Hand-over note, visit to the public hospitals' purchasing office.

They are tendering for laboratory cells that move closed sample tubes between racks and a conveyor, now done by hand. They need a six-axis robot arm that hangs from a gantry, complete with gripper and code reader. The controller cabinet is a separate order.

What it must do:
- Carry 3 kg at the flange, tool included, and reach 580 mm from the shoulder axis to the wrist centre.
- Turn at 250°/s on axes 1 to 3, 320°/s on axes 4 and 5, and 420°/s on axis 6.
- Grip tubes 13 to 16 mm across, 880 mm below the gantry, from 50 to 450 mm out, over 290° of swing. The gripper turns at least 360° each way.
- Repeat within 0.1 mm.
- Offer vacuum and a second double-acting air function at the wrist for later tools, and two spare air outlets on the arm.

What it must fit:
- Gantry: four tapped M10 holes, 80 × 244 mm. The foot must also suit their benches: M10 on a 150 mm square.
- Flange to ISO 9409-1-31.5-4-M5.
- Air at 5 bar in 4 mm tube. Dry rooms, IP30.
- At most 36 kg on the gantry.

Safety follows ISO 10218-1. Axes 1 to 3 must survive an overrun at full speed, and one control must free a trapped person with the drives off.

Duty is two shifts for eight years. Hospital technicians do the service with hand tools, on the gantry. Wear parts should carry catalogue designations, so that spares can be tendered again.

We expect 3,000 arms a year over all buyers, not all with this tool. Works cost should stay under €6,000 without the cabinet, and tooling under €500,000. We are a light-alloy foundry and machine shop, and our fitters have no time to shim or match joints.

---

**1. What the joints must hold**

The worst load is the arm stretched level. The payload alone puts 3 × 9.81 × 0.652 = 19 N m on axis 2. With the links, valves and drives I estimate 66 N m there and 30 N m on axis 3. Mass far out on the arm is therefore the main enemy.

Strain wave reducers suit the 0.1 mm target, as they have almost no backlash. Size 25 bears 67 N m rated and 167 peak on axes 1 and 2. Size 17 bears 31 and 70 on axis 3, and size 14 bears 5.4 rated on the wrist.

Speed sets the ratios. At 120:1, 250°/s asks 5,000 rpm of the motor. Axis 6 gets 80:1 and 5,600 rpm, where 100:1 would ask 7,000. Taking 3,000 rpm as the rating speed, a 400 W motor gives 1.27 N m, and 1.27 × 120 × 0.7 = 107 N m at the joint. The 150 W motor gives 33 N m on axis 3, and the 50 W motors at least 8.9 N m on the wrist.

**2. Fitting 580 mm of reach round the drives**

The lower arm is 270 mm. The wrist centre lies 302 mm ahead of the elbow and 70 mm above it, so √(302² + 70²) = 310 mm, and both together make 580.

The 70 mm offset lets motor 4 lie over the elbow barrel: its underside is 50 mm above the elbow axis and the barrel's radius is 47. With both axes in line, the motor would block the harness's way through the hollow barrel. Set ahead of the barrel, it would lengthen the forearm to about 351 mm.

**3. Belts where a motor would stick out**

Motors 1, 2, 4 and 6 sit in line with their reducers. At the elbow, an in-line motor 114 mm long would stand some 90 mm outside the cover. It lies across the box of the lower arm instead and drives by a 10 mm T2.5 belt. This also brings 0.78 kg 155 mm nearer to the shoulder, worth 1.2 N m on a joint with 1 N m to spare. Motor 5 lies across the fork for the same reason, with a 6 mm belt. Both motors slide on slotted plates to tension the belt.

**4. Joints that need no shims**

An arm on one side only would hang on the reducer's bearing. I carry the shoulder on both sides, with 138 mm between the reducer's rollers and a 61820 ball bearing. The far side is a separate side plate, which slides over both bearings once the joints are in. A one-piece fork would not go over the barrel.

Pilots centre the links on axes 1 to 3, and dowels in radial slots only clock them. One ring of each joint's ball bearing slides with 0.5 mm of room, so errors of width do not load it. At the shoulder, eight M5 at about 9 kN and friction of 0.15 on a 25 mm radius hold 270 N m, against 167 peak.

**5. Hanging it up**

The gantry's holes lie outside a foot made for a 150 mm square. A cast foot with both patterns would load every bench arm with metal it does not use, so a 12 mm steel adapter plate joins the two. The M10 × 25 foot screws have 11 mm of thread in it.

**6. Overrun and a trapped hand**

Axis 1 turns ±165°, so one pin and one cast lug can stop it. I estimate 30 J at full speed and a 15 kN peak through the polyurethane buffer. In the hardened 12 mm pin that is 15,000 / 113 = 133 MPa of shear, and some 600 MPa of bending where it leaves the plate. Its cast seat, 21 mm deep, sees some 360 MPa at the mouth and yields at about 200, so it needs a steel bush about 24 mm across. The rim leaves only 3 mm beside the pin, so it must also grow a boss there. Neither is in the model yet. Axis 2 has a 12 mm steel stop plate with like buffers, and axis 3 a rubber damper.

One button on the base frees all six brakes. Its plunger lies 4.5 mm below the rim of a guard, so that a bump cannot press it.

**7. Air at the wrist**

With valves at the base, two double-acting functions, vacuum and two spare outlets would need seven hoses through the joints. A valve terminal on the wrist needs one. Four hoses go up: three end at the elbow as outlets, and the fourth feeds three valves and an ejector. An 8 mm aluminium plate closes the fork's right side and carries the terminal.

**8. Turning the gripper without winding its lines**

A 21 mm conduit wound on the 18 mm stem would bend on 9 + 10.5 = 19.5 mm, where three diameters are 63. I make the tool post an air swivel instead: a spindle turns in a PTFE-lined bush, with three O-rings round two air grooves. A sheet stay ties post, plate and reader to the tilt body. No line crosses axis 6, which keeps ±400°. The fingers open from 8 to 18 mm.

**9. Wires through the other joints**

The harness loops round drive 1, runs up the left beam, winds twice round axis 4 and lies like a clock spring round axis 5. The belt runs apart from it, in the right beam. The connector plate comes 110 mm off on its service loops, so the battery is changed with the arm on the gantry.

**Making 3,000 a year**

- Nine A356 castings in gravity dies. Six are hollow and need sand cores, which pressure dies cannot take; pressure dies would also strain the tooling budget. Milling from solid loses on cost. The shapes get 1.5° draft and, on most machined faces, 2 mm of stock.
- Six ABS covers from two-plate moulds, with walls of 2 to 2.5 mm. One mould makes both neck shells.
- Brackets and panels are laser-cut sheet, with bends where needed and no press tools.
- Motor flanges, pulleys and the roll shaft are turned aluminium. Input shafts, tilt journal and tool flange are 42CrMo4.
- Motors, reducers, bearings, belts, seals, valves, gripper and reader are bought.

**Assembly**

1. Tie the harness into the empty base, then lower drive 1 in as one unit.
2. Fit the swing plate, swing housing and drive 2, threading each link over the harness.
3. Fit the lower arm, reducer 3, elbow, motor 3 and belt, then the side plate.
4. Fit drive 4, the roll shaft and the fork, then the tilt body with drives 5 and 6.
5. Wire the connector plate while it is held off, and close the covers.
6. Bolt on the adapter plate, valves and tool. The stay's foot is screwed down once the spindle has centred the plate, and the gripper follows.

**Check against the brief**

- 3 kg: to be tested. The estimates are 66 of 67 N m on axis 2 and 30 of 31 on axis 3. With the flange level, 3 kg centred 100 mm beyond it puts 29.4 × 0.172 = 5.1 N m on axis 5, of 5.4, before the link's own weight. Longer loads must hang. With the arm stretched this one must too, as it adds 2.9 N m to axes 2 and 3, which have 1 to spare. The masses must be summed from the model, and the hospitals asked whether later tools can hang.
- Reach: met, 580 mm.
- Speeds: to be tested. The gearing allows them, but at 250°/s (4.36 rad/s) the rated powers give 400 × 0.7 / 4.36 = 64 N m on axis 2 and 24 on axis 3. Lifting the stretched arm with 3 kg at full speed therefore draws on the motors' short-time power. Their heating over the cell's cycle has to be worked out.
- Gripping height and radius: met. With the gripper hanging, the wrist centre is 880 − 12 − 290 − 298 = 280 mm below the shoulder and 284 to 530 mm from it, of 580. Axis 3 then needs +45 to −29°, axis 5 up to 101 of 120°. Swing: met, 330° for 290. Gripper turn: met, 400° each way for 360. Tubes: the opening is met, with 1 mm a side at 16 mm; the flat fingers do not centre a round tube, so the grip is to be tested; V grooves would centre it.
- 0.1 mm: to be tested.
- Later tools: met, with two spare valves, an ejector and three outlets.
- Gantry, bench and flange patterns, 5 bar and 4 mm tube: met, at 80 × 244, 150 × 150 and 31.5 mm, with a 5 bar gripper and 4 mm fittings.
- IP30: to be tested.
- ISO 10218-1: to be assessed together with the cabinet, which holds the stop circuit.
- Mass: met by estimate, 32 kg of 36.
- Overrun: not yet met, as the seat of axis 1's pin would yield without its bush. The rest is to be tested. I estimate a blow of 10 kN on axis 3. It lands 9 mm above the damper's foot and 12 mm above that of the elbow's striker, and bends them with about 90 and 120 N m. M8 screws would yield at about 100, so both are M10, which bear (10/8)³ = 1.95 times as much, about 195. The larger head makes the damper 22 mm wide and 13 high, and the groove that it runs in 26 wide. Dampers and buffers are renewed after a crash.
- Freeing a person: not yet met. The button works only with the cabinet's 24 V on, and all brakes open together, so someone must support the arm. I therefore set two conditions for the cabinet's order: a battery behind the 24 V, and contacts that short motors 2 and 3 while the drives are off, so that the arm sinks slowly. Whether one person can still push it has to be tested.
- Eight years: to be tested. The wires round axis 5 lie on a radius of 12 mm at their closest turn, which is tight. Their bending life and the wear of the swivel seals must be tested, and the reducers' life calculated.
- Service on the gantry: met for battery and belts, missed for the harness. It is threaded through the links, so the arm must come apart to change it. It must be split under the cable and elbow covers, the wires by plugs and the hoses by couplings; how to reach the length round drive 1 has to be worked out.
- Catalogue spares: met for bearings, belts and seals, missed for the harness and the three size 14 reducers, open for the rest. The standard 73 mm unit would leave 0.5 mm of metal round its room in the fork, so these reducers have 64 mm housings to our drawing. A wider fork weighs on axes 2 and 3, so will the hospitals tender these reducers and the harness to our drawings?
- Fitting without shims: to be tested on the first castings, once the tolerances between reducers and far bearings are added up.
- Cost and tooling: not costed yet against €6,000 and €500,000, which must be done before release. Gravity dies, shared parts and bent sheet serve them.
- One limit remains: with axis 4 rolled to the plus side, the valves keep axis 3 under +60°. The tubes need +45° at most.

The model below doesn't have the split harness or the stop pin's bush yet. I hold its release until these, the sinking arm and the open sums above are settled.

design.py (build123d, millimetres) builds the pieces and their assembly, and ends with product, the parts list, where each made piece names the folder of its shop programs. Its other words: bodies: what moves as one, the first standing still; joins: how the copies of a body hold; joints: a tree, each at 0 in the pose drawn; stops: copies that meet at the end of a range; couples: gears, screws, belts and cables; order: each copy with the way it comes from, and how far; show: about six seconds of the product at work; stands: false if it is held, hung or bolted down; mounted: what a wall, door or bench holds; yearly: how many are made in a year; spec: the ratings, loads, sizes and flows of such a product; drives: what moves each axis; tools: tool points with their payload; unit: two parts of one bought reducer or screw; harnesses: wires and cables with their ends, holds and runs, cut to length. Part 1 of 5:

FILE: design.py
"""Compact six-axis arm, 3 kg and 580 mm, hung from an adapter plate, with its valve block and gripper.

Each link is drawn in its own frame, with the arm upright and in its zero pose: x forward, y to its left, z up.
"""
import math
from collections import namedtuple
from functools import cache

from build123d import *


# Axes
CEILING = 881.6  # the foot above the fingertips
SHOULDER_Z, ARM_LENGTH, ROLL_Z, FOREARM_LENGTH, FLANGE_X = 290, 270, 70, 302, 72
POSE = (1, -58, 42, 0, -74, 103)
TRAVEL = ((-165, 165), (-110, 110), (-110, 70), (-160, 160), (-120, 120), (-400, 400))
SPEED = (250, 250, 250, 320, 320, 420)

# Castings, mouldings and fits
DRAFT = 1.5
SLOPE = math.tan(math.radians(DRAFT))
STOCK = 2  # on cast faces that are machined
PRINT = 14  # length of a sand core's print
COVER_WALL = 2.5
LEAD, SEAT_LEAD = 0.5, 0.3  # lead-in chamfers of turned spigots, and of seats
PLAY, SQUEEZE = 0.04, 0.02  # off a spigot's diameter (twice for the motor flanges and the tool stem), and the interference of a bearing's ring (half on the ground input shafts)
SLIP = 0.02  # the play of a bearing's ring that floats, of a hub on its key, and of a loose dowel hole
SLOT_ROOM = 0.6  # a dowel's slot is so much longer than wide, along the radius
OVERSIZE = 0.2  # of rubber and soft plastic in a hole
PITCH = {2.5: 0.45, 3: 0.5, 4: 0.7, 5: 0.8, 6: 1, 8: 1.25, 10: 1.5}
CLEAR = {2.5: 2.9, 3: 3.4, 4: 4.5, 5: 5.5, 6: 6.6, 8: 9, 10: 11}

# Base
FOOT, FOOT_T, FOOT_CORNER, FOOT_BOLTS = 180, 12, 12, 150
BARREL_R, BARREL_BORE_R, BARREL_TOP = 89.5, 84, 167
PEDESTAL_R, PEDESTAL_BORE_R, PEDESTAL_HEAD_R, PEDESTAL_TOP = 52, 43, 54, 124
BOX_Y, BOX_Z0, BOX_Z1, BOX_SEAM_X = 56, 4, 153, -118
BOX_MID = (BOX_Z0 + BOX_Z1) / 2
HOOD_X, HOOD_HALF_H, HOOD_LUG_X, HOOD_HUMP_Y, HOOD_WALL = -199, 60, -132, 42, 4
HOOD_HUMP_X = (-161, -189)  # upper and lower hump
FOOT_RELIEF_Y, FOOT_RELIEF = 44, 1.5  # the foot stands on a strip at each side

# Swing plate and housing
SWING_R, SWING_Z0, SWING_Z1, SWING_PILOT = 108, 168, 179, 184
DISH_RIM_Z, DISH_TOP_Z = 194, 211
DISH = [(176, 118, 15, 15), (DISH_RIM_Z, 98, 9, 10), (204, 85, -1, 7), (DISH_TOP_Z, 68, -3, 2), (215, 38, 0, 0)]  # height, radius, lobes at front and rear, lobes at the sides
NECK_FLARE = [(204, 13), (209, 5.5), (215, 1.7), (221, 0.3), (226, 0)]
SHOULDER_R, SHOULDER_Y, NECK_Y, SWING_WALL = 63, 53, 42, 5.5

# Lower arm
ARM_R1, ARM_R2, ARM_BLEND, ARM_TAPER = 71, 47, 130, 1.2
ARM_IN, ARM_FLOOR, ARM_RIM, ARM_HUB = 55, 64, 79, 94  # from the middle plane, on the right
ARM_HUB_R, ARM_STEP_Z = 52, 250
ARM_INSET = 4  # the right beam lies inside its cover
SIDE_FLOOR, SIDE_RIM, SIDE_WALL = 60, 88, 4.5
CREASE_Y, CROWN_Y, CROWN_R, BEVEL = 92, 106, 420, 1.4
TIE_X, TIE_Z0, TIE_Z1, TIE_CORNER, TIE_BLEND = 42, 88, 146, 12, 5  # the box between the beams
ARM_BAND = (167, 194)  # a shallow step across the right beam's inner face
MOTOR3_Z = 115
ARM_COVER_SCREWS = [(s * x, z) for x, z in ((49, 44), (36, 240)) for s in (1, -1)]

# Elbow housing
ELBOW_R, ELBOW_END, ELBOW_Y, ELBOW_BEVEL = 47, 53, 52, 10
ELBOW_X0, ELBOW_X1, ELBOW_Z0, ELBOW_Z1, ELBOW_WALL = -78, 112, 19, 124, 5
SEAM_AT, SEAM_ANGLE = (-72, 0, 38), 23
COLLAR_R, COLLAR_X, CHAMBER_R, ROLL_SEAT_X = 45.5, 124, 41, 85
SHELL_R, SHELL_X, SHELL_SCREW_X = 48, 157.5, 119
SCOOP_X0, SCOOP_X1, SCOOP_Y, SCOOP_Z = 42, 62, 30, 46  # the hollow in each flank
NUB_L, NUB_W, NUB_R = 7, 3, 52  # on the neck shell's bead
STOP_GROOVE, STOP_GROOVE_Y = (160, 230), -38

# Wrist, from its centre
FORK_X, FORK_Y, FORK_R, FORK_H = -143, 54, 38, 43
CHEEK_Y, CHEEK_FLOOR, SLOT_Y, SLOT_X = 35, 41, 28, -76
MOTOR5_X, PLUG_D = -110, 36
CHEEK_POCKET_X, CHEEK_POCKET_Z, PLUG_SEAT_Z = (-79, -56), 34, 6  # each cheek's root is cored out, the right one up to the seat of the plugs
PLATE_SEAT, MOTOR6_SEAT = (MOTOR5_X - 23.5, MOTOR5_X + 23.5, -35, 35, 4.5), (-21.2, 21.2, -21.8, 21.8, 7.5)
WRIST_CROWN, TAIL_BEVEL = 65, 3
WRIST_COVER_SCREWS = [(-22, 33.3), (-22, -33.3), (-138, 0)]
TILT_R, TILT_Y, NOSE_R, NOSE_X = 36, 34, 33, 41
TILT_WALL_Y = 22
CAP_X0, CAP_X1, CAP_Y, CAP_Z, CAP_WALL = -28, -66, 26, 33.5, 2

# Drives. A bolt circle is its diameter, its count and the screw's size; dowels are a size, a length and their angles on a bolt circle.
Gear = namedtuple("Gear", "size ratio outside flange body length bolts pilot pilot_h flex teeth_h cup output proud output_bolts hub shaft_end dowel output_dowels")
GEAR25 = Gear(25, 120, 107, 11, 86, 40, (96, 10, 5), 78, 2, 60, 9, 25, 64, 3, (50, 8, 5), 26, 20, (4, 16, [0]), (6, 16, [0, 135]))
GEAR17 = Gear(17, 100, 79, 9, 63, 33, (71, 8, 4), 52, 2, 42, 6, 19, 46, 3, (34, 8, 4), 26, 17, (3, 8, [0]), (4, 10, [0, 135]))
GEAR14 = Gear(14, 100, 64, 7, 48, 22, (56, 8, 3), 50, 1.5, 35, 5, 12.5, 36, 2, (27, 8, 3), 26, 11, (3, 8, [0]), (3, 8, [0]))
GEAR6 = GEAR14._replace(ratio=80, flange=18, body=46, output_bolts=(29, 6, 3), output_dowels=(3, 8, [22]))
Key = namedtuple("Key", "width shaft_depth hub_depth")
KEYS = {14: Key(5, 3, 2.3), 8: Key(3, 1.8, 1.4)}  # DIN 6885 A, by the shaft's size; servo motors carry the 3 mm key on their 8 mm shafts
INPUT_KEY = {17: 10, 14: 6}  # length, by the gear's size
Motor = namedtuple("Motor", "watts frame corner flange bolts boss boss_h shaft shaft_l key_l end_screw stator brake encoder sockets")
MOTOR400 = Motor(400, 60, 78, 7, (70, 4, 4), 50, 3, 14, 30, 16, 5, 64, 29, 21, 6)
MOTOR150 = Motor(150, 40, 53, 5, (45, 4, 3), 30, 2.5, 8, 20, 10, 3, 66, 30, 18, 1)
MOTOR50 = Motor(50, 40, 53, 5, (45, 4, 3), 30, 2.5, 8, 20, 10, 3, 36, 30, 18, 12)
SOCKET_L, SOCKET_H, SOCKET_Y = 10, 8.5, 6  # the two sockets on each encoder cap; a motor's last size is how far they stand from its end
Adapter = namedtuple("Adapter", "outside disc spigot length")
ADAPTER25, ADAPTER14 = Adapter(107, 6, 84, 10), Adapter(80, 6, 66, 9)
ADAPTER14_BOLTS, ADAPTER14_FLAT = (73, 4, 3), 33.5
INPUT_CAP = {17: 5, 14: 4}  # thickness, by the gear's size
INPUT_BOSS, INPUT_BOSS_H, INPUT_COLLAR_Z = 21, 3.5, 2
RING_GROOVE_D, RING_GROOVE_W, RING_WALL, RING_T, RING_GAP = 16.75, 0.5, 1.25, 0.4, 3  # flat-wire retaining ring for a 16 mm bore
Bearing = namedtuple("Bearing", "bore outside width")
BEARING2, BEARING3, BEARING5 = Bearing(100, 125, 13), Bearing(60, 78, 10), Bearing(35, 44, 5)
BEARING_SHOULDER, FLOAT = 2.5, 0.5  # a shoulder's height, and the room beside a ring that floats
BEARING688, BEARING685 = Bearing(8, 16, 5), Bearing(5, 11, 5)
SEAL = {14: Bearing(14, 20, 3), 8: Bearing(8, 12, 3)}
BELT_PITCH, BELT_BACK, PULLEY_TEETH, PULLEY_D, PULLEY_TIP, PULLEY_BORE = 2.5, 0.6, 44, 34.5, 0.3, 8.02  # T2.5, DIN 7721
PULLEY_MODULE, PULLEY_ANGLE, PULLEY_SHIFT, PULLEY_BACKLASH = 0.8, 25, -0.82, 0.31  # the hob that cuts the standard's groove
BELT3, BELT5 = 10, 6  # widths
RIM_D, RIM_SEAT, RIM_T = 38, 28, 1
PULLEY3_Y, PULLEY5_Y = 84, 52.7  # their inner faces
PLATE_T, PLATE_W, PLATE_L, PLATE_SLOTS = 3, 68, 44, (29, 12)  # motor plates
GEAR2_Y, GEAR3_Y = -46, -73  # back faces of the gears
JOURNAL_BORE, JOURNAL_PILOT, JOURNAL_D, JOURNAL_T, JOURNAL_Y = 30, 38, 54, 2, -40

# Stops, brackets and panels
# Axes 1 and 2 squeeze a buffer against a cast lug; lugs, pin and stop plate bear 15 kN, the peak of a 30 J overrun
BUFFER_D, BUFFER_H, BUFFER_STUD = 12, 8, 6
STOP_R, STOP_PIN, STOP_PIN_TIGHT, STOP_PIN_SEAT = 99, (12, 32), 0.03, 10  # axis 1: the pin is pressed through the swing plate, and reaches so far into the housing
STOP_LUG_X, STOP_LUG_Y, BUFFER1_X, BUFFER1_Z = -107, 10, -97, 160.8
STOP_PLATE_T, STOP_PLATE_H, STOP_HEEL, STOP_SLANT = 12, 21, (29.5, 63), 15  # axis 2: each end of the plate slants outward from its heel
STOP_ANGLE, BUFFER2_Y, STOP_WEB_Z = 110.5, -48, 218
DAMPER_D, DAMPER_H, DAMPER_FLOOR, STOP_PAD, STRIKER_BUSH = 22, 13, 3, 2, (10.5, 16, 8)  # axis 3
DAMPER_SCREW, DAMPER_BOSS_D, DAMPER_BOSS_Y = 10, 28, -66  # the damper's screw goes on into a boss in the right beam's trough
GAUGE_PIN = 3
GUIDE_D, GUIDE_T, GUIDE_EYE, GUIDE_EYE_R, GUIDE_SLIT = 81.6, 4, 9, 36, 4  # the ring that holds the wrist's wires and keeps them off gear 4
SPACER_ANGLES, SPACER_L, SPACER_FLATS, SPACER_STUD = (70, 200, 290), 11, 5.5, 5  # it is screwed to three spacers on the motor flange
SHEET, CLIP_X, CLIP_R, CLIP_T = 1.5, 8, 3.3, 2.6
BRACKET_T, BRACKET_W, BRACKET_FOOT, BRACKET_HOLE, BRACKET_PITCH = 2, 16, 14, 9.5, 8
LONG_BRACKET, SHORT_BRACKET, TIE_SLOT = 38, 20, 7.5  # the bundle above the foot, and the slots to each side of it
PANEL_T, PANEL_Y, PANEL_HALF_H = 3, 53.5, 57.5
POWER_AT, SIGNAL_AT, USER_AT, BUTTON_AT, BOND_AT = (19, 66), (-22, 50), (-22, 84), (33, 116), (-8, 103)
SCREEN_AT, AIR_PITCH, AIR_AT, NUT_T = (-22, 67), 13, (-6, 116), 3
GUARD_D, GUARD_H, GUARD_WALL, BUTTON_HOLE = 19, 14, 1.5, 12.2  # the brake button's plunger lies 4.5 below the guard's rim
PANEL_REACH = 110  # its wires and hoses let the connector plate come off so far
SERVICE_X0, SERVICE_X1, SERVICE_Y, SERVICE_H, SERVICE_T, SERVICE_FOOT = 35, 87, 31, 38, 3, 47
SERVICE_AIR_X, WELL_SCREW_X = 46, 68
BOARD_L, BOARD_W, BOARD_T, BOARD_HOLES, BOARD_AT, STANDOFF = 66, 66, 1.6, 58, (-157, 94), 8
CARRIER_Y, CARRIER_Z0, CARRIER_Z1, CARRIER_L, CARRIER_FOOT = -48.5, 27, 129, 74, 15
BATTERY, BATTERY_AT = (51, 15, 26), (-158, 46)

# The cell's additions
CEILING_PLATE_T = 12
VALVE_PLATE_T = 8
MANIFOLD_X0, MANIFOLD_X1, MANIFOLD_W, MANIFOLD_Z0, MANIFOLD_Z1 = -78, 30, 58, 16, 55
VALVE_X = (-34, -51, -68)
CONDUIT_D, HOLDER_L, HOLDER_W, HOLDER_H = 21, 30, 32, 15
STEM_D, STEM_L, TOOL_PLATE_T, POST_D, POST_L = 18, 54, 6, 35, 76
POST_FLANGE_D, POST_FLANGE_T, POST_BORE, POST_GAP = 51, 8, 25.3, 1.5  # the post is the housing of an air swivel, and ends so far short of the spindle's foot
SPINDLE_D, SPINDLE_SEAT_Z, SPINDLE_FOOT_T, GRIPPER_RECESS = 25, 94, 12.5, 2
SWIVEL_BUSH = Bearing(SPINDLE_D, 28, 40)  # ISO 3547
SWIVEL_CORD, SWIVEL_PITCH, SWIVEL_LAND, SWIVEL_GROOVE_W, SEAL_GROOVE_D, AIR_GROOVE_D = 2, 9, 3, 2.5, 28.4, 27.3  # three O-rings, with an air groove between each two
AIR_WAY_D, AIR_WAY_R, AIR_WAY_ANGLES, AIR_INLET_D = 3.5, 9, (225, 315), 2  # the spindle's two passages
PORT_RING, PORT_CORD, PORT_RECESS = 4, 1, 0.75  # the O-rings in the gripper's ports
FITTING_SEAT, FITTING_STUD, FITTING_L = (6, 0.4), 3, 12
STAY_T, STAY_X, STAY_Y, STAY_WAIST, STAY_HOLE = 2, (-54, -40, -30), (-16, 4), 10, 4  # its toe, leg and head along x, and its edges along y
GRIPPER_D, GRIPPER_L, JAW_Y, JAW_STROKE, FINGER_L = 66, 48, 14, 5, 40
READER, READER_T, READER_X, READER_Z = 50, 24, 52, 71

X, Y, Z = (1, 0, 0), (0, 1, 0), (0, 0, 1)
BACK, RIGHT, DOWN = (-1, 0, 0), (0, -1, 0), (0, 0, -1)
CUT, KEEP = Mode.SUBTRACT, Mode.INTERSECT


def frame(origin, x_dir, z_dir):
    return Plane(origin, x_dir, z_dir).location


# The links' frames: each stands on its axis, and all hang from the ceiling
STEPS = [Pos(), Pos(0, 0, SHOULDER_Z), Pos(0, 0, ARM_LENGTH), Pos(FOREARM_LENGTH, 0, ROLL_Z), Pos(), Pos(FLANGE_X, 0, 0)]
AXES = (Z, Y, Y, X, Y, X)
LINKS = [frame((0, 0, CEILING), RIGHT, DOWN)]
for step, axis, angle in zip(STEPS, AXES, POSE):
    LINKS.append(LINKS[-1] * step * Rot(*(Vector(axis) * angle)))
BASE, SWING, ARM, ELBOW, FORK, TILT, TOOL = LINKS
SEAM = Plane(Pos(*SEAM_AT) * Rot(0, -SEAM_ANGLE, 0))  # between the elbow housing and its cover

# Each gear's back face and each motor's flange in the link that carries it; z points to the output, and x to a motor's sockets
GEARS = (GEAR25, GEAR25, GEAR17, GEAR14, GEAR14, GEAR6)
GEAR_AT = [frame((0, 0, PEDESTAL_TOP + ADAPTER25.disc), BACK, Z), frame((0, GEAR2_Y, SHOULDER_Z), Z, RIGHT), frame((0, GEAR3_Y, ARM_LENGTH), X, Y),
           frame((ROLL_SEAT_X + ADAPTER14.disc, 0, ROLL_Z), Z, X), frame((0, CHEEK_FLOOR + GEAR14.flange, 0), Z, RIGHT), frame((NOSE_X, 0, 0), DOWN, X)]
OUTPUT_AT = [step.inverse() * at for step, at in zip(STEPS, GEAR_AT)]  # the same, in the link that it turns
MOTORS = (MOTOR400, MOTOR400, MOTOR150, MOTOR50, MOTOR50, MOTOR50)
MOTOR_AT = [GEAR_AT[0] * Pos(0, 0, -ADAPTER25.length), GEAR_AT[1] * Pos(0, 0, -ADAPTER25.length), frame((0, -ARM_RIM, MOTOR3_Z), X, RIGHT),
            GEAR_AT[3] * Pos(0, 0, -ADAPTER14.length) * Rot(0, 0, 90), frame((MOTOR5_X, CHEEK_FLOOR, 0), Z, Y), GEAR_AT[5] * Pos(0, 0, -ADAPTER14.length)]

# Seats and holes: where they start, and the way into the metal
Bore = namedtuple("Bore", "at way d depth fit", defaults=(False,))
Holes = namedtuple("Holes", "at way d depth pitch reamed blind sink rise", defaults=(0, False, False, None, 0))
Slots = namedtuple("Slots", "mouths width depth blind")


def clearance(at, way, size, depth, sink=None, rise=0):
    return Holes(at, way, CLEAR[size], depth, sink=sink, rise=rise)


def tapped(at, way, size, depth, blind=True, pitch=None, sink=None, rise=0):
    return Holes(at, way, size, depth, pitch or PITCH[size], blind=blind, sink=sink, rise=rise)


def reamed(at, way, size, depth, blind=True):
    return Holes(at, way, size, depth, reamed=True, blind=blind)


def spot(place, point=(0, 0, 0)):
    return tuple((place * Pos(*point)).position)


def way(place, direction):
    return tuple(Vector(spot(place, direction)) - place.position)


def circle(bolts, z, place=Pos(), angles=None):
    """The points of a bolt circle, at a height in a frame."""
    return [spot(place * Rot(0, 0, a), (bolts[0] / 2, 0, z)) for a in angles or [360 * (k + 0.5) / bolts[1] for k in range(bolts[1])]]


def dowel_holes(bolts, dowels, z, way, depth, place=Pos(), blind=True):
    return reamed(circle(bolts, z, place, dowels[2]), way, dowels[0], depth, blind)


def ring_dowel(gear, *where, **words):
    return dowel_holes(gear.bolts, gear.dowel, *where, **words)


def output_dowels(gear, *where, **words):
    return dowel_holes(gear.output_bolts, gear.output_dowels, *where, **words)


def radial_slots(holes, centre=(0, 0, 0)):
    """Dowel holes as slots that point to the pilot or pin which centres the piece, so that their dowels only clock it"""
    into = Vector(holes.way)
    mouths = [Plane(p, into.cross(Vector(p) - Vector(centre)).cross(into), into) for p in holes.at]
    return Slots(mouths, holes.d + SLIP, holes.depth, holes.blind)


def gauge_hole(at, way):
    """One of a pair across a joint, which take the two pins of a gauge only at the axis's zero"""
    return Holes([at], way, GAUGE_PIN, GAUGE_PIN, blind=True)


def buffer_holes(seats):
    return {f"buffer {n}": tapped([spot(seat)], way(seat, DOWN), 4, BUFFER_STUD + 1.2) for n, seat in enumerate(seats, 1)}


def corners(u, v, z, place=Pos()):
    return [spot(place, (a * u, b * v, z)) for a, b in ((1, 1), (-1, 1), (-1, -1), (1, -1))]


def bracket_feet(place, z=0):
    return [spot(place, (BRACKET_HOLE, s * BRACKET_PITCH / 2, z)) for s in (1, -1)]


FLANGE_SCREWS = (76, 104, 166, 194, 256, 284)  # between the tool's four threads


def gear_holes(gear):
    return clearance(circle(gear.bolts, gear.flange), DOWN, gear.bolts[2], gear.flange)


def output_holes(gear):
    return tapped(circle(gear.output_bolts, gear.length, angles=FLANGE_SCREWS * (gear == GEAR6)), DOWN, gear.output_bolts[2], gear.length - gear.cup - 2, False)


def motor_holes(motor):
    return clearance(circle(motor.bolts, -motor.flange), Z, motor.bolts[2], motor.flange)


def retaining_screws(z):
    """They hold a large gear to its motor flange, so that the drive goes in as one."""
    return circle(GEAR25.bolts, z, angles=(72, 252))


def shaft_end_hole(motor):
    return tapped([(0, 0, motor.shaft_l)], DOWN, motor.end_screw, 2.5 * motor.end_screw)


def motor_key_z(motor):
    return motor.shaft_l - motor.key_l / 2 - 1


# Cable brackets: the origin is the heel, x runs along the foot and z up the leg
LOOP_R, BUNDLE_X = 67, 9  # the harness rolls round drive 1 at this radius, so far from its brackets' heels
BOX_BRACKET = frame((BOX_SEAM_X, 30, 50), Y, BACK)
FLOOR_BRACKET = Rot(0, 0, 132) * Pos(LOOP_R - BUNDLE_X, 0, FOOT_T)
SWING_BRACKET = Rot(0, 0, 215) * frame((LOOP_R + BUNDLE_X, 0, SWING_Z0), BACK, DOWN)
DISH_BRACKET = frame((-32, -18, SWING_Z1 + 2), BACK, Z)
ARM_BRACKET = frame((-7.5, SIDE_FLOOR, 140), BACK, Y)
ELBOW_BRACKET, ELBOW_TIE_Z = frame((-BRACKET_HOLE, -32, 0), X, Y), 24

BOX_SCREWS = [(s * (BOX_Y - 7), z) for s in (1, -1) for z in (BOX_Z0 + 7, BOX_Z1 - 7)]
BOX_BOSS_L, BOX_CORNER_L, BOX_BOSS_Y, BOX_BOSS_Z = 8, 12, 39, (50, 106)
FOOT_PINS = [(0, s * FOOT_BOLTS / 2, 0) for s in (1, -1)]
BOTTOM_D, BOTTOM_Z, BOTTOM_BOLTS = 106, 4, (96, 4, 3)
BUFFERS1 = [frame((BUFFER1_X, s * STOP_LUG_Y, BUFFER1_Z), X, (0, s, 0)) for s in (1, -1)]
BASE_BORES = {"bottom plate": Bore((0, 0, 0), Z, BOTTOM_D + 1, BOTTOM_Z), "seat": Bore((0, 0, PEDESTAL_TOP + STOCK), DOWN, 2 * PEDESTAL_HEAD_R + 4, STOCK),
              "drive 1": Bore((0, 0, PEDESTAL_TOP), DOWN, ADAPTER25.spigot, 22, True)}
BASE_HOLES = {
    "foot": clearance(corners(FOOT_BOLTS / 2, FOOT_BOLTS / 2, 0), Z, 10, FOOT_T),  # four M10 on a 150 square
    "washer seats": Holes(corners(FOOT_BOLTS / 2, FOOT_BOLTS / 2, FOOT_T + 3), DOWN, 22, 3),
    "pin": reamed(FOOT_PINS[:1], Z, 6, 8),
    "bottom plate": tapped(circle(BOTTOM_BOLTS, BOTTOM_Z), Z, 3, 5.5),
    "floor bracket": tapped(bracket_feet(FLOOR_BRACKET, -FOOT_T), Z, 3, FOOT_T, False),
    "drive 1": tapped(circle(GEAR25.bolts, -ADAPTER25.disc, GEAR_AT[0]), DOWN, 5, 10),
    "dowel": ring_dowel(GEAR25, -ADAPTER25.disc, DOWN, 6, GEAR_AT[0]),
    "gauge": gauge_hole((0, -BARREL_R, BARREL_TOP - 6), Y),
    **buffer_holes(BUFFERS1),
    "cover": tapped([(BOX_SEAM_X, y, z) for y, z in BOX_SCREWS], X, 4, 8),
    "carrier": tapped([(BOX_SEAM_X, -BOX_BOSS_Y, z) for z in BOX_BOSS_Z], X, 3, BOX_BOSS_L, False),
    "box bracket": tapped(bracket_feet(BOX_BRACKET), X, 3, BOX_BOSS_L, False),
    "earth": tapped([(BOX_SEAM_X, BOX_BOSS_Y, BOX_BOSS_Z[1] + z) for z in (-5, 5)], X, 4, BOX_BOSS_L, False),
}
BASE_SLOT = radial_slots(BASE_HOLES["pin"]._replace(at=FOOT_PINS[1:]), FOOT_PINS[0])
PANEL = frame((HOOD_X, 0, BOX_MID), RIGHT, BACK)  # the connector plate's inner face
PANEL_SCREWS = (47, 51.5)
BASE_COVER_HOLES = {"lugs": clearance([(HOOD_LUG_X, y, z) for y, z in BOX_SCREWS], X, 4, BOX_SEAM_X - HOOD_LUG_X, (8, 0), 2),
                    "panel": tapped(corners(*PANEL_SCREWS, 0, PANEL), X, 3, 6.5, False)}


def on_panel(y, z):
    """A place on the outer face of the connector plate, in its own frame."""
    return Pos(-y, z - BOX_MID, PANEL_T)


AIR_ROW = [(k - 1.5) * AIR_PITCH for k in range(4)]
ROUND_SOCKET, ROUND_SOCKET_D, ROUND_SOCKET_SCREWS, SHELL_TAG = 26, 16, 10.3, (0, 7.3, -11)
POWER_SOCKET, POWER_CUTOUT, POWER_SCREWS, POWER_FLANGE = (43, 80), (35, 52), (16, 35), 3  # heavy-duty housing, size 6B
PANEL_HOLES = {
    "sockets": tapped(corners(*POWER_SCREWS, 0, on_panel(*POWER_AT)) + [p for at in (SIGNAL_AT, USER_AT) for p in corners(ROUND_SOCKET_SCREWS, ROUND_SOCKET_SCREWS, 0, on_panel(*at))], DOWN, 3, PANEL_T, False),
    "air": tapped([spot(on_panel(AIR_AT[0] + y, AIR_AT[1])) for y in AIR_ROW], DOWN, 8, PANEL_T, False, 0.75),
    "bond": tapped([spot(on_panel(*at), (0, 0, -PANEL_T)) for at in (SCREEN_AT, BOND_AT)], Z, 4, PANEL_T, False),
}

SWING_BOLTS = (198, 8, 4)
SWING_ANGLES = range(-140, 141, 40)  # none over the cable box
SWING_SEAT_Z = PEDESTAL_TOP + ADAPTER25.disc + GEAR25.length
SWING_PLATE_HOLES = {
    "gear": clearance(circle(GEAR25.output_bolts, GEAR25.length, OUTPUT_AT[0]), Z, 5, SWING_Z1 - SWING_SEAT_Z + 2),
    "rim": clearance(circle(SWING_BOLTS, SWING_Z0, angles=SWING_ANGLES), Z, 4, SWING_Z1 - SWING_Z0, (8, 3.5)),
    "stop pin": reamed([(STOP_R, 0, SWING_Z0)], Z, STOP_PIN[0] - STOP_PIN_TIGHT, SWING_Z1 - SWING_Z0, False),
    "gauge": gauge_hole((0, -SWING_R, SWING_Z1 - 5), Y),
    "bracket": tapped(bracket_feet(SWING_BRACKET), Z, 3, 7.5),
    "upper bracket": tapped(bracket_feet(DISH_BRACKET), DOWN, 3, SWING_Z1 + 2 - SWING_Z0, False),
}
SWING_PLATE_SLOTS = radial_slots(output_dowels(GEAR25, GEAR25.length, Z, SWING_Z1 - SWING_SEAT_Z + 2, OUTPUT_AT[0], False))
SPIGOT2_Y = ARM_IN + BEARING2.width
BRIDGE_SCREWS = [(41, z) for z in (5, -5)]
MARK_Y, MARK_Z, MARK_PITCH = 106, 186, 24
STOP_END = Pos(STOP_HEEL[0], 0, STOP_HEEL[1]) * Rot(0, STOP_SLANT - 90, 0)  # z points into the stop plate's end, and x outward along it
BUFFERS2 = [Pos(0, BUFFER2_Y, SHOULDER_Z) * Rot(0, 0, turn) * Rot(0, STOP_ANGLE, 0) * STOP_END * Pos(BUFFER_D / 2 + 1, 0, -BUFFER_H) for turn in (0, 180)]
SWING_HOUSING_BORES = {"room": Bore((0, -SHOULDER_Y, SHOULDER_Z), Y, GEAR25.outside + 1.5, SHOULDER_Y + GEAR2_Y + ADAPTER25.disc),
                       "drive 2": Bore((0, GEAR2_Y + ADAPTER25.disc, SHOULDER_Z), Y, ADAPTER25.spigot, 18, True),
                       "plate": Bore((0, 0, SWING_Z1), Z, SWING_PILOT, 3, True)}
SWING_HOUSING_HOLES = {
    "drive 2": tapped(circle(GEAR25.bolts, -ADAPTER25.disc, GEAR_AT[1]), Y, 5, 10),
    "dowel": ring_dowel(GEAR25, -ADAPTER25.disc, Y, 6, GEAR_AT[1]),
    "stop pin": reamed([(STOP_R, 0, SWING_Z1)], Z, STOP_PIN[0], STOP_PIN_SEAT + 0.5),
    "gauge": gauge_hole((-SHOULDER_R, SHOULDER_Y - 4, SHOULDER_Z), X),
    "rim": tapped(circle(SWING_BOLTS, SWING_Z1, angles=SWING_ANGLES), Z, 4, 9.7),
    **buffer_holes(BUFFERS2),
    "bridge": tapped([(x, SPIGOT2_Y, SHOULDER_Z + z) for x, z in BRIDGE_SCREWS], RIGHT, 3, 8),
    "right mark": tapped([(s * MARK_PITCH / 2, -MARK_Y, MARK_Z) for s in (1, -1)], Y, 3, 6),
    "left mark": tapped([(s * MARK_PITCH / 2, MARK_Y, MARK_Z) for s in (1, -1)], RIGHT, 3, 6),
}

TIE_SCREWS = [(s * 36.5, z) for s in (1, -1) for z in (101, 133)]
TIE_PINS = [(s * 36.5, ARM_IN, 117) for s in (1, -1)]
ARM_SEAT_Y = GEAR2_Y - GEAR25.length
ELBOW_STOP_R = 59.5
STOP_SCREWS, STOP_PINS, STOP_DOWEL = [(s * 26, 76) for s in (1, -1)], [(s * 14, 75) for s in (1, -1)], (8, 18)
STOP_PLATE_HOLES = {"screws": clearance([(x, STOP_PLATE_T - ARM_IN, z) for x, z in STOP_SCREWS], RIGHT, 4, STOP_PLATE_T, (8, 3.5)),
                    "pins": reamed([(x, STOP_PLATE_T - ARM_IN, z) for x, z in STOP_PINS], RIGHT, STOP_DOWEL[0] + SLIP, STOP_PLATE_T, False)}
LOWER_ARM_BORES = {"hub": Bore((0, ARM_SEAT_Y + 4, 0), RIGHT, GEAR25.body + 3, 2), "gear 2": Bore((0, ARM_SEAT_Y + 2, 0), RIGHT, GEAR25.output, 2, True),
                   "room": Bore((0, -ARM_RIM, ARM_LENGTH), Y, GEAR17.outside + 4, ARM_RIM - ARM_FLOOR), "gear 3": Bore((0, -ARM_FLOOR, ARM_LENGTH), Y, GEAR17.body, 10, True)}
LOWER_ARM_HOLES = {
    "gear 2": clearance(circle(GEAR25.output_bolts, ARM_HUB + GEAR2_Y, OUTPUT_AT[1]), Y, 5, ARM_HUB + ARM_SEAT_Y),
    "gear 3": tapped(circle(GEAR17.bolts, GEAR17.flange, GEAR_AT[2]), Y, 4, ARM_FLOOR - ARM_IN, False),
    "motor plate": tapped(corners(*PLATE_SLOTS, 0, MOTOR_AT[2]), Y, 3, 7.5),
    "cover": tapped([(x, -ARM_RIM, z) for x, z in ARM_COVER_SCREWS], Y, 3, 7),
    "side plate": tapped([(x, ARM_IN, z) for x, z in TIE_SCREWS], RIGHT, 4, 9),
    "pins": reamed(TIE_PINS, RIGHT, 4, 6),
    "dowel 3": ring_dowel(GEAR17, GEAR17.flange, Y, 5, GEAR_AT[2]),
    "stop plate": tapped([(x, -ARM_IN, z) for x, z in STOP_SCREWS], RIGHT, 4, 7, False),
    "stop pins": reamed([(x, -ARM_IN, z) for x, z in STOP_PINS], RIGHT, STOP_DOWEL[0], 7, False),
    "stop": tapped([(0, STOP_PAD - ARM_IN, ARM_LENGTH - ELBOW_STOP_R)], RIGHT, DAMPER_SCREW, STOP_PAD - ARM_IN - DAMPER_BOSS_Y, False, sink=(25, 0), rise=2),
}
LOWER_ARM_SLOTS = radial_slots(output_dowels(GEAR25, GEAR25.length, RIGHT, ARM_HUB + ARM_SEAT_Y, OUTPUT_AT[1], False))
SIDE_PLATE_BORES = {"bearing 2": Bore((0, ARM_IN, 0), Y, BEARING2.outside + SLIP, BEARING2.width + FLOAT, True),
                    "bearing 3": Bore((0, ARM_IN, ARM_LENGTH), Y, BEARING3.outside + SLIP, BEARING3.width + FLOAT, True)}
SIDE_PLATE_HOLES = {
    "tie": clearance([(x, SIDE_FLOOR, z) for x, z in TIE_SCREWS], RIGHT, 4, SIDE_FLOOR - ARM_IN, (8, 0.5)),
    "pin": reamed(TIE_PINS[:1], Y, 4, SIDE_FLOOR - ARM_IN, False),
    "cover": tapped([(x, SIDE_RIM, z) for x, z in ARM_COVER_SCREWS], RIGHT, 3, 7),
    "bracket": tapped(bracket_feet(ARM_BRACKET, ARM_IN - SIDE_FLOOR), Y, 3, SIDE_FLOOR - ARM_IN, False),
    "gauge 2": gauge_hole((-ARM_R1, ARM_IN + 6, 0), X),
    "gauge 3": gauge_hole((ARM_R2, ARM_IN + 6, ARM_LENGTH), BACK),
}
SIDE_PLATE_SLOT = radial_slots(SIDE_PLATE_HOLES["pin"]._replace(at=TIE_PINS[1:]), TIE_PINS[0])

ELBOW_SEAT_Y = GEAR3_Y + GEAR17.length
SERVICE_SCREWS = [(x, s * 42) for x in (52, 78) for s in (1, -1)]
ELBOW_COVER_SCREWS = [(176, 33), (176, -33)]
WELL_SCREWS = [(WELL_SCREW_X, 21), (WELL_SCREW_X, -21)]
BAR_X, BAR_Y = 146, 42
ELBOW_BORES = {"room": Bore((0, -ELBOW_END, 0), Y, GEAR17.body + 5, ELBOW_END + ELBOW_SEAT_Y - 2), "gear 3": Bore((0, ELBOW_SEAT_Y - 2, 0), Y, GEAR17.output, 2, True),
               "screw seat": Bore((0, ELBOW_SEAT_Y + 9, 0), RIGHT, 44, 1),
               "chamber": Bore((COLLAR_X, 0, ROLL_Z), BACK, 2 * CHAMBER_R, COLLAR_X - ROLL_SEAT_X), "drive 4": Bore((ROLL_SEAT_X, 0, ROLL_Z), BACK, ADAPTER14.spigot, 9, True)}
ELBOW_HOLES = {
    "gear 3": clearance(circle(GEAR17.output_bolts, GEAR17.length, OUTPUT_AT[2]), Y, 4, 9),
    "bracket": tapped(bracket_feet(ELBOW_BRACKET, -8), Y, 3, 9, False),
    "drive 4": tapped(circle(ADAPTER14_BOLTS, -ADAPTER14.disc, GEAR_AT[3]), BACK, 3, 8, False),
    "dowel 4": reamed(circle(ADAPTER14_BOLTS, -ADAPTER14.disc, GEAR_AT[3], [180]), BACK, 3, 8, False),
    "gauge 3": gauge_hole((ELBOW_R - 1, ELBOW_END - 4, 0), BACK),
    "gauge 4": gauge_hole((ELBOW_X1 - 4, 0, ELBOW_Z0), Z),
    "striker": tapped([(ELBOW_R - 2.5, -44, -0.5)], BACK, 10, 15, sink=(16, 0), rise=3),
    "seam": tapped([spot(SEAM.location, (x, y, 0)) for x, y in SERVICE_SCREWS + ELBOW_COVER_SCREWS + [(BAR_X, BAR_Y), (BAR_X, -BAR_Y)]], tuple(-SEAM.z_dir), 3, 7.5),
    "upper shell": tapped([(SHELL_SCREW_X, 0, ROLL_Z + COLLAR_R)], DOWN, 3, 5, False),
    "lower shell": tapped([(SHELL_SCREW_X, 0, ROLL_Z - COLLAR_R)], Z, 3, 5, False),
}
ELBOW_SLOTS = radial_slots(output_dowels(GEAR17, GEAR17.length, Y, 8, OUTPUT_AT[2], False))

ROLL_SHAFT_D, ROLL_SHAFT_RECESS = 40, 1.5
ROLL_SHAFT_L = FOREARM_LENGTH + FORK_X + ROLL_SHAFT_RECESS - ROLL_SEAT_X - ADAPTER14.disc - GEAR14.length
FORK_WALL_X, GROMMET_Z, GROMMET_D = -135, 29.5, 14
JOURNAL_BOLTS = (46, 4, 3)
JOURNAL = frame((0, JOURNAL_Y, 0), X, Y)
FORK_BORES = {"room": Bore((0, FORK_Y, 0), RIGHT, GEAR14.outside + 2, FORK_Y - CHEEK_FLOOR), "gear 5": Bore((0, CHEEK_FLOOR, 0), RIGHT, GEAR14.body, 7, True),
              "journal seat": Bore((0, JOURNAL_Y - 1.5, 0), Y, JOURNAL_D + 2, 1.5), "journal": Bore((0, JOURNAL_Y, 0), Y, JOURNAL_PILOT, 7, True),
              "shaft": Bore((FORK_X, 0, 0), X, ROLL_SHAFT_D, ROLL_SHAFT_RECESS, True)}
FORK_HOLES = {
    "gear 5": tapped(circle(GEAR14.bolts, GEAR14.flange, GEAR_AT[4]), RIGHT, 3, CHEEK_FLOOR - CHEEK_Y, False),
    "motor plate": tapped(corners(*PLATE_SLOTS, 0, MOTOR_AT[4]), RIGHT, 3, CHEEK_FLOOR - CHEEK_Y, False),
    "left cover": tapped([(x, FORK_Y, z) for x, z in WRIST_COVER_SCREWS], RIGHT, 3, 7),
    "right cover": tapped([(x, -FORK_Y, z) for x, z in WRIST_COVER_SCREWS], Y, 3, 7),
    "journal": tapped(circle(JOURNAL_BOLTS, 0, JOURNAL), Y, 3, -JOURNAL_Y - CHEEK_Y, False),
    "tie mount": tapped([(-38, JOURNAL_Y - 1.5, 9)], Y, 3, 4.2),
    "shaft": clearance(circle(GEAR14.output_bolts, GEAR14.length + ROLL_SHAFT_L, OUTPUT_AT[3]), X, 3, FORK_WALL_X - FORK_X),
    "grommet": Holes([(FORK_X, 0, GROMMET_Z)], X, GROMMET_D, FORK_WALL_X - FORK_X),
    "dowel 4": output_dowels(GEAR14, GEAR14.length + ROLL_SHAFT_L, X, FORK_WALL_X - FORK_X, OUTPUT_AT[3], False),
    "dowel 5": ring_dowel(GEAR14, GEAR14.flange, RIGHT, CHEEK_FLOOR - CHEEK_Y, GEAR_AT[4], False),
    "gauge 4": gauge_hole((FORK_X + 4, 0, -FORK_H - 1.5), Z),
    "gauge 5": gauge_hole((0, -CHEEK_Y - 3, FORK_R + 0.6), DOWN),
}

TILT_SEAT_Y = CHEEK_FLOOR + GEAR14.flange - GEAR14.length
CAP_SCREWS = [(12, 27), (-12, 27)]
TILT_ROOM_Y, TILT_ROOF_Z = TILT_WALL_Y - 0.7, 22


def motor_seats(gear, motor, length, place=Pos()):
    """In the wall between a gear and its motor: the gear's pilot, the shaft's hole, the motor's pilot and the seal's seat."""
    out = tuple(Plane(place).z_dir)
    back, seal = tuple(-v for v in out), SEAL[motor.shaft]
    return {"gear pilot": Bore(spot(place), back, gear.pilot, gear.pilot_h + 0.1, True), "shaft hole": Bore(spot(place), back, motor.shaft + 2, length),
            "motor pilot": Bore(spot(place, (0, 0, -length)), out, motor.boss, motor.boss_h + 0.3, True),
            "seal": Bore(spot(place, (0, 0, motor.boss_h + 0.3 - length)), out, seal.outside, seal.width, True)}


TILT_BORES = {"room": Bore((0, TILT_Y, 0), RIGHT, GEAR14.body + 2, TILT_Y - TILT_SEAT_Y - 1.5), "gear 5": Bore((0, TILT_SEAT_Y + 1.5, 0), RIGHT, GEAR14.output, 1.5, True),
              "bearing": Bore((0, -TILT_Y, 0), Y, BEARING5.outside - SQUEEZE, BEARING5.width, True), "cable way": Bore((0, -TILT_Y, 0), Y, 41, 8),
              "screw seat": Bore((0, TILT_ROOM_Y, 0), Y, 36, TILT_WALL_Y - TILT_ROOM_Y), **motor_seats(GEAR6, MOTOR50, ADAPTER14.length, GEAR_AT[5])}
TILT_HOLES = {
    "gear 5": clearance(circle(GEAR14.output_bolts, GEAR14.length, OUTPUT_AT[4]), RIGHT, 3, 5),
    "gear 6": tapped(circle(GEAR6.bolts, 0, GEAR_AT[5]), BACK, 3, 8),
    "motor": tapped(circle(MOTOR50.bolts, -GEAR6.pilot_h - 0.1, GEAR_AT[5]), BACK, 3, 7.5, False),
    "cap": tapped([(CAP_X0, y, z) for y, z in CAP_SCREWS], X, 3, 7),
    "dowel 5": output_dowels(GEAR14, GEAR14.length, RIGHT, 5, OUTPUT_AT[4], False),
    "dowel 6": ring_dowel(GEAR6, 0, BACK, 4.5, GEAR_AT[5]),
    "gauge 5": gauge_hole((0, 10 - TILT_Y, TILT_R + 0.5), DOWN),
    "gauge 6": gauge_hole((NOSE_X - 11, 0, -NOSE_R), Z),  # its mate is the tool flange's pin hole
}

BRIDGE, BRIDGE_TIE = frame((0, SPIGOT2_Y, SHOULDER_Z), X, Y), 20
GUIDE = GEAR_AT[3] * Pos(0, 0, SPACER_L)
SERVICE = SEAM.location * Rot(0, 0, 90)
CARRIER = frame((BOX_SEAM_X, CARRIER_Y, 0), Y, BACK)
BOARD = frame((BOARD_AT[0], CARRIER_Y + STANDOFF, BOARD_AT[1]), BACK, Y)
BATTERY_PLACE = frame((BATTERY_AT[0], CARRIER_Y + SHEET, BATTERY_AT[1]), BACK, Y)
MARKS = [frame((0, s * MARK_Y, MARK_Z), X, (0, s, 0)) for s in (-1, 1)]
PULLEYS3 = [frame((0, -PULLEY3_Y, z), X, RIGHT) for z in (MOTOR3_Z, ARM_LENGTH)]
PULLEYS5 = [frame((x, PULLEY5_Y, 0), Z, Y) for x in (MOTOR5_X, 0)]
PLATE_HOLES = tapped(circle(MOTOR50.bolts, PLATE_T), DOWN, 3, PLATE_T, False)

# The tool, from the flange's face: z along axis 6, x toward the code reader
FLANGE_FACE = frame((0, 0, 0), DOWN, X)
TOOL_TURN = 135  # from the flange's pin
HAND = FLANGE_FACE * Rot(0, 0, -TOOL_TURN)
# Stem, spindle and gripper turn with axis 6. A stay ties the plate and the post to the tilt body, so that the conduit follows axis 5 alone
MOUNT_TURN = TOOL_TURN - POSE[5]
MOUNT = TILT * STEPS[5] * FLANGE_FACE * Rot(0, 0, -MOUNT_TURN)
FLANGE_D, FLANGE_T, FLANGE_RECESS, FLANGE_BOLTS = 40, FLANGE_X - NOSE_X - GEAR6.length, 20, (31.5, 4, 5)  # ISO 9409-1-31.5-4-M5
FLANGE_PIN = (FLANGE_BOLTS[0] / 2, 0, 0)
FLANGE_HOLES = {"tool": tapped(circle(FLANGE_BOLTS, 0), DOWN, 5, FLANGE_T, False), "pin": reamed([FLANGE_PIN], DOWN, 5, FLANGE_T, False),
                "gear 6": clearance(circle(GEAR6.output_bolts, 0, angles=FLANGE_SCREWS), DOWN, 3, FLANGE_T, (6, 3.5)), "dowel": output_dowels(GEAR6, -FLANGE_T, Z, 4.5)}
STEM_T, STEM_PINS, GRIPPER_BOLTS, PLATE_BOLTS = 6, (12, 2, 3), (27, 2, 4), (42, 4, 4)
TOOL_Z = STEM_L + TOOL_PLATE_T
GRIPPER_Z = TOOL_Z + POST_L
SPINDLE_END = GRIPPER_Z + GRIPPER_RECESS
POST_END = SPINDLE_END - SPINDLE_FOOT_T - POST_GAP
SEAL_Z = [POST_END - SWIVEL_LAND - k * SWIVEL_PITCH for k in range(3)]
AIR_Z = [z - SWIVEL_PITCH / 2 for z in SEAL_Z[:2]]
STEM_HOLES = {"flange": clearance(circle(FLANGE_BOLTS, STEM_T, Rot(0, 0, TOOL_TURN)), DOWN, 5, STEM_T),
              "pin": reamed(circle(FLANGE_BOLTS, STEM_T, angles=[TOOL_TURN]), DOWN, 5 - SQUEEZE, STEM_T, False),
              "spindle": tapped([(0, 0, STEM_L)], DOWN, 6, 12), "spindle pins": reamed(circle(STEM_PINS, STEM_L), DOWN, 3 - SQUEEZE, 4.5)}
FITTINGS = [frame((0, s * (POST_D / 2 - FITTING_SEAT[1]), z), X, (0, s, 0)) for s, z in zip((1, -1), AIR_Z)]

POST_HOLES = {"plate": tapped(circle(PLATE_BOLTS, TOOL_Z, angles=(25, 155, 205, 335)), Z, 4, POST_FLANGE_T, False),
              **{f"port {n}": tapped([spot(at, (0, 0, FITTING_SEAT[1]))], way(at, DOWN), 3, (POST_D - SPINDLE_D) / 2, False, sink=FITTING_SEAT, rise=1) for n, at in enumerate(FITTINGS, 1)}}
AIR_WAYS = [Rot(0, 0, angle) for angle in AIR_WAY_ANGLES]
SPINDLE_PINS = circle(STEM_PINS, STEM_L)
SPINDLE_HOLES = {"stem pin": reamed(SPINDLE_PINS[:1], Z, 3 + SLIP, 7), "screw": clearance([(0, 0, STEM_L)], Z, 6, SPINDLE_SEAT_Z - STEM_L),
                 "gripper": tapped(circle(GRIPPER_BOLTS, SPINDLE_END, angles=(0, 180)), DOWN, 4, 9), "gripper pin": reamed(circle(GRIPPER_BOLTS, SPINDLE_END, angles=[90]), DOWN, 3, 4.5),
                 **{f"air way {n}": Holes([spot(at, (AIR_WAY_R, 0, SPINDLE_END))], DOWN, AIR_WAY_D, SPINDLE_END - z + AIR_INLET_D, blind=True) for n, (at, z) in enumerate(zip(AIR_WAYS, AIR_Z), 1)}}
SPINDLE_INLETS = [Holes([spot(at, (SPINDLE_D / 2, 0, z))], way(at, BACK), AIR_INLET_D, SPINDLE_D / 2 - AIR_WAY_R) for at, z in zip(AIR_WAYS, AIR_Z)]
SPINDLE_SLOT = radial_slots(reamed(SPINDLE_PINS[1:], Z, 3, 7), SPINDLE_PINS[0])
GRIPPER = HAND * Pos(0, 0, GRIPPER_Z)
GRIPPER_PORTS = Holes([spot(at, (AIR_WAY_R, 0, GRIPPER_RECESS)) for at in AIR_WAYS], Z, AIR_INLET_D, 6, sink=(PORT_RING + 2 * PORT_CORD, PORT_RECESS))
JAWS = [GRIPPER * Rot(0, 0, a) * Pos(0, JAW_Y, GRIPPER_L + 2) for a in (0, 180)]
FINGER_HOLES = clearance([(0, y, 4) for y in (-1, 6)], DOWN, 3, 4)
HOLDER_SCREWS = [(0, y, 0) for y in (11, -11)]
WRIST_HOLDER_AT = (-124, -50)
TOOL_HOLDER_AT, TOOL_HOLDER_SKEW = (-10, 52), 50
CONDUIT_L = 630
WRIST_HOLDER = frame((WRIST_HOLDER_AT[0], -FORK_Y - VALVE_PLATE_T, WRIST_HOLDER_AT[1]), DOWN, RIGHT)
TOOL_HOLDER = frame((*TOOL_HOLDER_AT, STEM_L), Y, DOWN) * Rot(0, 0, TOOL_HOLDER_SKEW)  # its leads pass beside the stem
EAR_TIE_Y, EAR_TIE_PITCH = 23, 9  # two holes for the tie that keeps the reader's cable off the gripper
THROTTLE, THROTTLE_L, THROTTLE_H = frame((29, 0, STEM_L), BACK, DOWN), 10, 9
READER_FEET, JUNCTION_SCREWS = [(41, y) for y in (18, -18)], [(-33, y) for y in (12, -12)]
READER_SCREWS = [(y, READER_Z + 10) for y in (21, -21)]
TOOL_PLATE_HOLES = {"reader": tapped([(x, y, TOOL_Z) for x, y in READER_FEET], DOWN, 3, TOOL_PLATE_T, False),
                    "screws": clearance([(*p[:2], TOOL_Z) for p in POST_HOLES["plate"].at + JUNCTION_SCREWS + [spot(TOOL_HOLDER, q) for q in HOLDER_SCREWS]], DOWN, 4, TOOL_PLATE_T),
                    "tie": clearance([spot(TOOL_HOLDER, (0, EAR_TIE_Y + s * EAR_TIE_PITCH / 2, -TOOL_PLATE_T)) for s in (1, -1)], DOWN, 4, TOOL_PLATE_T),
                    "stay": tapped([(STAY_X[0] + 4.5, y, STEM_L) for y in (STAY_Y[0] + 5, STAY_Y[1] - 5)], Z, 3, TOOL_PLATE_T, False),
                    "throttle": tapped([spot(THROTTLE)], Z, 5, TOOL_PLATE_T, False)}
VALVE_Y = -FORK_Y - VALVE_PLATE_T
MANIFOLD_SCREWS, VALVE_GROMMET = [(8, 24), (-60, 24)], (-116, 28)
VALVE_PLATE_HOLES = {"fork": clearance([(x, VALVE_Y, z) for x, z in WRIST_COVER_SCREWS], Y, 3, VALVE_PLATE_T, (6, 3.5)),
                     "manifold": tapped([(x, VALVE_Y, z) for x, z in MANIFOLD_SCREWS], Y, 5, VALVE_PLATE_T, False),
                     "holder": clearance([spot(WRIST_HOLDER, p) for p in HOLDER_SCREWS], Y, 4, VALVE_PLATE_T)}


# Sketch planes and features
def level(z):
    return Plane.XY.offset(z)


def side(y):
    """Sketch coordinates x and z."""
    return Plane.XZ.offset(-y)


def front(x):
    """Sketch coordinates y and z."""
    return Plane.YZ.offset(x)


def outline(plane, corners):
    """A polygon; a corner's third number rounds it."""
    area = sum(a[0] * b[1] - b[0] * a[1] for a, b in zip(corners, corners[1:] + corners[:1]))
    with BuildSketch(plane) as sketch:
        Polygon(*[c[:2] for c in (corners if area > 0 else corners[::-1])], align=None)
        for u, v, radius in (c for c in corners if len(c) > 2):
            fillet(sketch.vertices().sort_by_distance((u, v, 0))[0], radius)
    return sketch.sketch


def panel(plane, u0, u1, v0, v1, radius=0):
    with BuildSketch(plane) as sketch:
        with Locations(((u0 + u1) / 2, (v0 + v1) / 2)):
            RectangleRounded(u1 - u0, v1 - v0, radius) if radius else Rectangle(u1 - u0, v1 - v0)
    return sketch.sketch


def mirrored(half):
    """Corners on the side of +u, and their mirror images."""
    return half + [(-c[0], *c[1:]) for c in half[::-1] if c[0]]


def shrunk(corners, inset):
    """Counter-clockwise corners, moved inward; the rounded ones are convex."""
    points = [Vector(c[:2]) for c in corners]
    normals = [(b - a).normalized().rotate(Axis.Z, 90) for a, b in zip(points, points[1:] + points[:1])]
    moved = [p + (m + n) * (inset / (1 + m.dot(n))) for p, m, n in zip(points, normals[-1:] + normals, normals)]
    return [(p.X, p.Y, *(r - inset for r in c[2:])) for p, c in zip(moved, corners)]


def turned(axis, profile, at=(0, 0, 0), mode=Mode.ADD):
    """Revolves corners (radius, height) about an axis through a point."""
    radial = Vector(BACK if abs(axis[2]) > 0.5 else DOWN)
    revolve(outline(Plane(at, radial, radial.cross(Vector(axis))), profile), Axis(at, axis), mode=mode)


def drum(axis, radius, start, end, at=(0, 0, 0), mode=Mode.ADD, draft=False):
    """A cylinder; with draft it narrows toward its end."""
    turned(axis, [(0, start), (radius, start), (radius - draft * SLOPE * abs(end - start), end), (0, end)], at, mode)


def block(x0, x1, y0, y1, z0, z1, mode=Mode.ADD):
    with Locations(((x0 + x1) / 2, (y0 + y1) / 2, (z0 + z1) / 2)):
        Box(abs(x1 - x0), abs(y1 - y0), abs(z1 - z0), mode=mode)


def edges_at(part, axis, value):
    """The edges that lie in a plane square to an axis."""
    return [e for e in part.edges() if all(abs((e @ t).dot(Vector(axis)) - value) < 0.01 for t in (0, 0.4, 1))]


def creases(part):
    """The edges at which two faces meet in a corner."""
    normals = {}
    for face in part.faces():
        for edge in face.edges():
            normals.setdefault(edge, []).append(face.normal_at(edge @ 0.5))
    return [edge for edge, pair in normals.items() if pair[0].get_angle(pair[-1]) > 30]


def bored(*bores):
    """Round seats; those that fit have a lead-in."""
    for bore in bores:
        r, lead = bore.d / 2, SEAT_LEAD
        mouth = [(r + lead, -STOCK), (r + lead, 0), (r, lead)] if bore.fit else [(r, -STOCK)]
        turned(bore.way, [(0, -STOCK), *mouth, (r, bore.depth), (0, bore.depth)], bore.at, CUT)


def core_depth(holes):
    """How deep the drill goes, at its full diameter, ahead of a tap or reamer."""
    return holes.depth + (2 * holes.pitch if holes.pitch else holes.reamed)


def core_size(holes):
    return round(holes.d - (holes.pitch or 0.2 * holes.reamed) + 0.01, 1)


def drilled(*patterns):
    for holes in patterns:
        r = holes.d / 2
        mouth = [(0, -holes.rise), (holes.sink[0] / 2, -holes.rise), (holes.sink[0] / 2, holes.sink[1]), (r, holes.sink[1])] if holes.sink else [(0, -holes.rise), (r, -holes.rise)]
        core, deep = core_size(holes) / 2, core_depth(holes)
        tip = [(core, holes.depth), (core, deep), (0, deep + 0.6 * core)] if holes.blind else [(0, holes.depth)]
        with BuildPart(mode=Mode.PRIVATE) as hole:
            turned(Z, [*mouth, (r, holes.depth), *tip])
        add([Plane(point, z_dir=holes.way).location * hole.part for point in holes.at], mode=CUT)


def slot_mouths(slots):
    with BuildSketch(*slots.mouths) as mouths:
        SlotOverall(slots.width + SLOT_ROOM, slots.width)
    return mouths.sketch


def slotted(slots):
    """Each has a lead-in where its dowel enters."""
    extrude(slot_mouths(slots), slots.depth, mode=CUT)
    extrude(slot_mouths(slots._replace(width=slots.width + 2 * SEAT_LEAD)), 2 * SEAT_LEAD, taper=45, mode=CUT)


def boss(axis, at, radius, start, end, mode=Mode.ADD):
    """A drafted boss that has its radius at its end."""
    turned(axis, [(0, start), (radius + SLOPE * abs(end - start), start), (radius, end), (0, end)], at, mode)


# The skin: the outer body of each link, with stock where it is machined
def box_section(x, grow=0):
    y, rise = BOX_Y + grow, BOX_Y * SLOPE
    return outline(front(x), mirrored([(0, BOX_Z0 - grow - rise), (y, BOX_Z0 - grow, 6), (y, BOX_Z1 + grow, 6), (0, BOX_Z1 + grow + rise)]))


@cache
def base_skin():
    half = FOOT / 2
    with BuildPart() as skin:
        extrude(outline(front(0), mirrored([(100, -STOCK), (100, FOOT_T), (0, FOOT_T + 100 * SLOPE)])), 100, both=True)
        turned(Z, [(0, 6), (99, 6), (99, FOOT_T - 1), (BARREL_R, FOOT_T + 3, 4), (BARREL_R, BARREL_TOP + STOCK), (0, BARREL_TOP + STOCK)])
        extrude(panel(level(-5), -half, half, -half, half, FOOT_CORNER), 200, mode=KEEP)
        extrude(box_section(BOX_SEAM_X - STOCK), 60)
        lug = [(-80, -STOP_LUG_Y), (-80, STOP_LUG_Y), (STOP_LUG_X, STOP_LUG_Y, 3), (STOP_LUG_X - STOP_LUG_Y * SLOPE, 0), (STOP_LUG_X, -STOP_LUG_Y, 3)]
        extrude(outline(level(BOX_Z1), lug), BARREL_TOP + STOCK - BOX_Z1)  # lug of the swing stop
    return skin.part


def hood_body(wall):
    """The base cover's outer body, or with a wall the room in it."""
    start = BOX_SEAM_X + STOCK + bool(wall)
    lobes = [(BOX_Y, BOX_MID - HOOD_HALF_H, BOX_MID + HOOD_HALF_H, HOOD_X + (wall + 2 if wall else -STOCK)),
             (HOOD_HUMP_Y, BOX_MID + 10, BOX_Z1, HOOD_HUMP_X[0] + wall), (HOOD_HUMP_Y, BOX_Z0, BOX_MID - 10, HOOD_HUMP_X[1] + wall)]
    if not wall:
        lobes.append((BOX_Y, BOX_Z0, BOX_Z1, HOOD_LUG_X - 0.6))
    with BuildPart() as body:
        for y, z0, z1, end in lobes:
            insets = [(x, wall + (BOX_SEAM_X - x) * SLOPE) for x in (start, end)]
            with BuildPart() as lobe:
                loft([panel(front(x), i - y, y - i, z0 + i, z1 - i, 7 + wall / 2 - i) for x, i in insets], ruled=True)
                if end < HOOD_LUG_X - 5:
                    fillet(edges_at(lobe, X, end), 2.5)
    return body.part


def dish_section(z, radius, *lobes):
    """A round with four soft lobes; the arm's box dips toward those at front and rear."""
    swell = [1, 1, 1, 0.9, 0.5, 0.1, 0, 0, 0]
    with BuildSketch(level(z)) as sketch:
        with BuildLine():
            Spline([Vector(radius + lobes[round(k / 18) % 2] * s, 0).rotate(Axis.Z, 5 * k) for k, s in enumerate((swell + [0] + swell[:0:-1]) * 4)], periodic=True)
        make_face()
    return sketch.sketch


def neck_section(z, grow):
    y = NECK_Y + grow
    return outline(level(z), mirrored([(0, -y), *[(SHOULDER_R + grow, s * (y - SHOULDER_R * SLOPE), 8 + grow) for s in (-1, 1)], (0, y)]))


def stop_web():
    """Under the barrel's right end; its two shoulders carry the buffers of axis 2."""
    (x0, _, z0), (x1, _, z1) = [spot(BUFFERS2[0], (u, 0, 0)) for u in (BUFFER_D / 2 + 2, -1.5 * BUFFER_D)]
    return outline(side(-SHOULDER_Y - STOCK), mirrored([(0, STOP_WEB_Z), (x0, STOP_WEB_Z + x0 * SLOPE, 3), (x0, z0, 2), (x1, z1)]))


@cache
def swing_skin():
    with BuildPart() as skin:
        loft([dish_section(*row) for row in DISH])
        drum(Z, SWING_R, SWING_Z1 - STOCK, SHOULDER_Z, mode=KEEP)
        loft([neck_section(z, grow) for z, grow in NECK_FLARE])
        extrude(neck_section(*NECK_FLARE[-1]), SHOULDER_Z - NECK_FLARE[-1][0])
        end, tip = SHOULDER_Y + STOCK, ARM_IN + BEARING2.width + STOCK
        turned(Y, [(0, -end), (SHOULDER_R, -end), (SHOULDER_R, end), (BEARING2.bore / 2 + 3, end + 2), (BEARING2.bore / 2 + STOCK, tip), (0, tip)], (0, 0, SHOULDER_Z))
        extrude(stop_web(), NECK_Y - end - 3)
    return skin.part
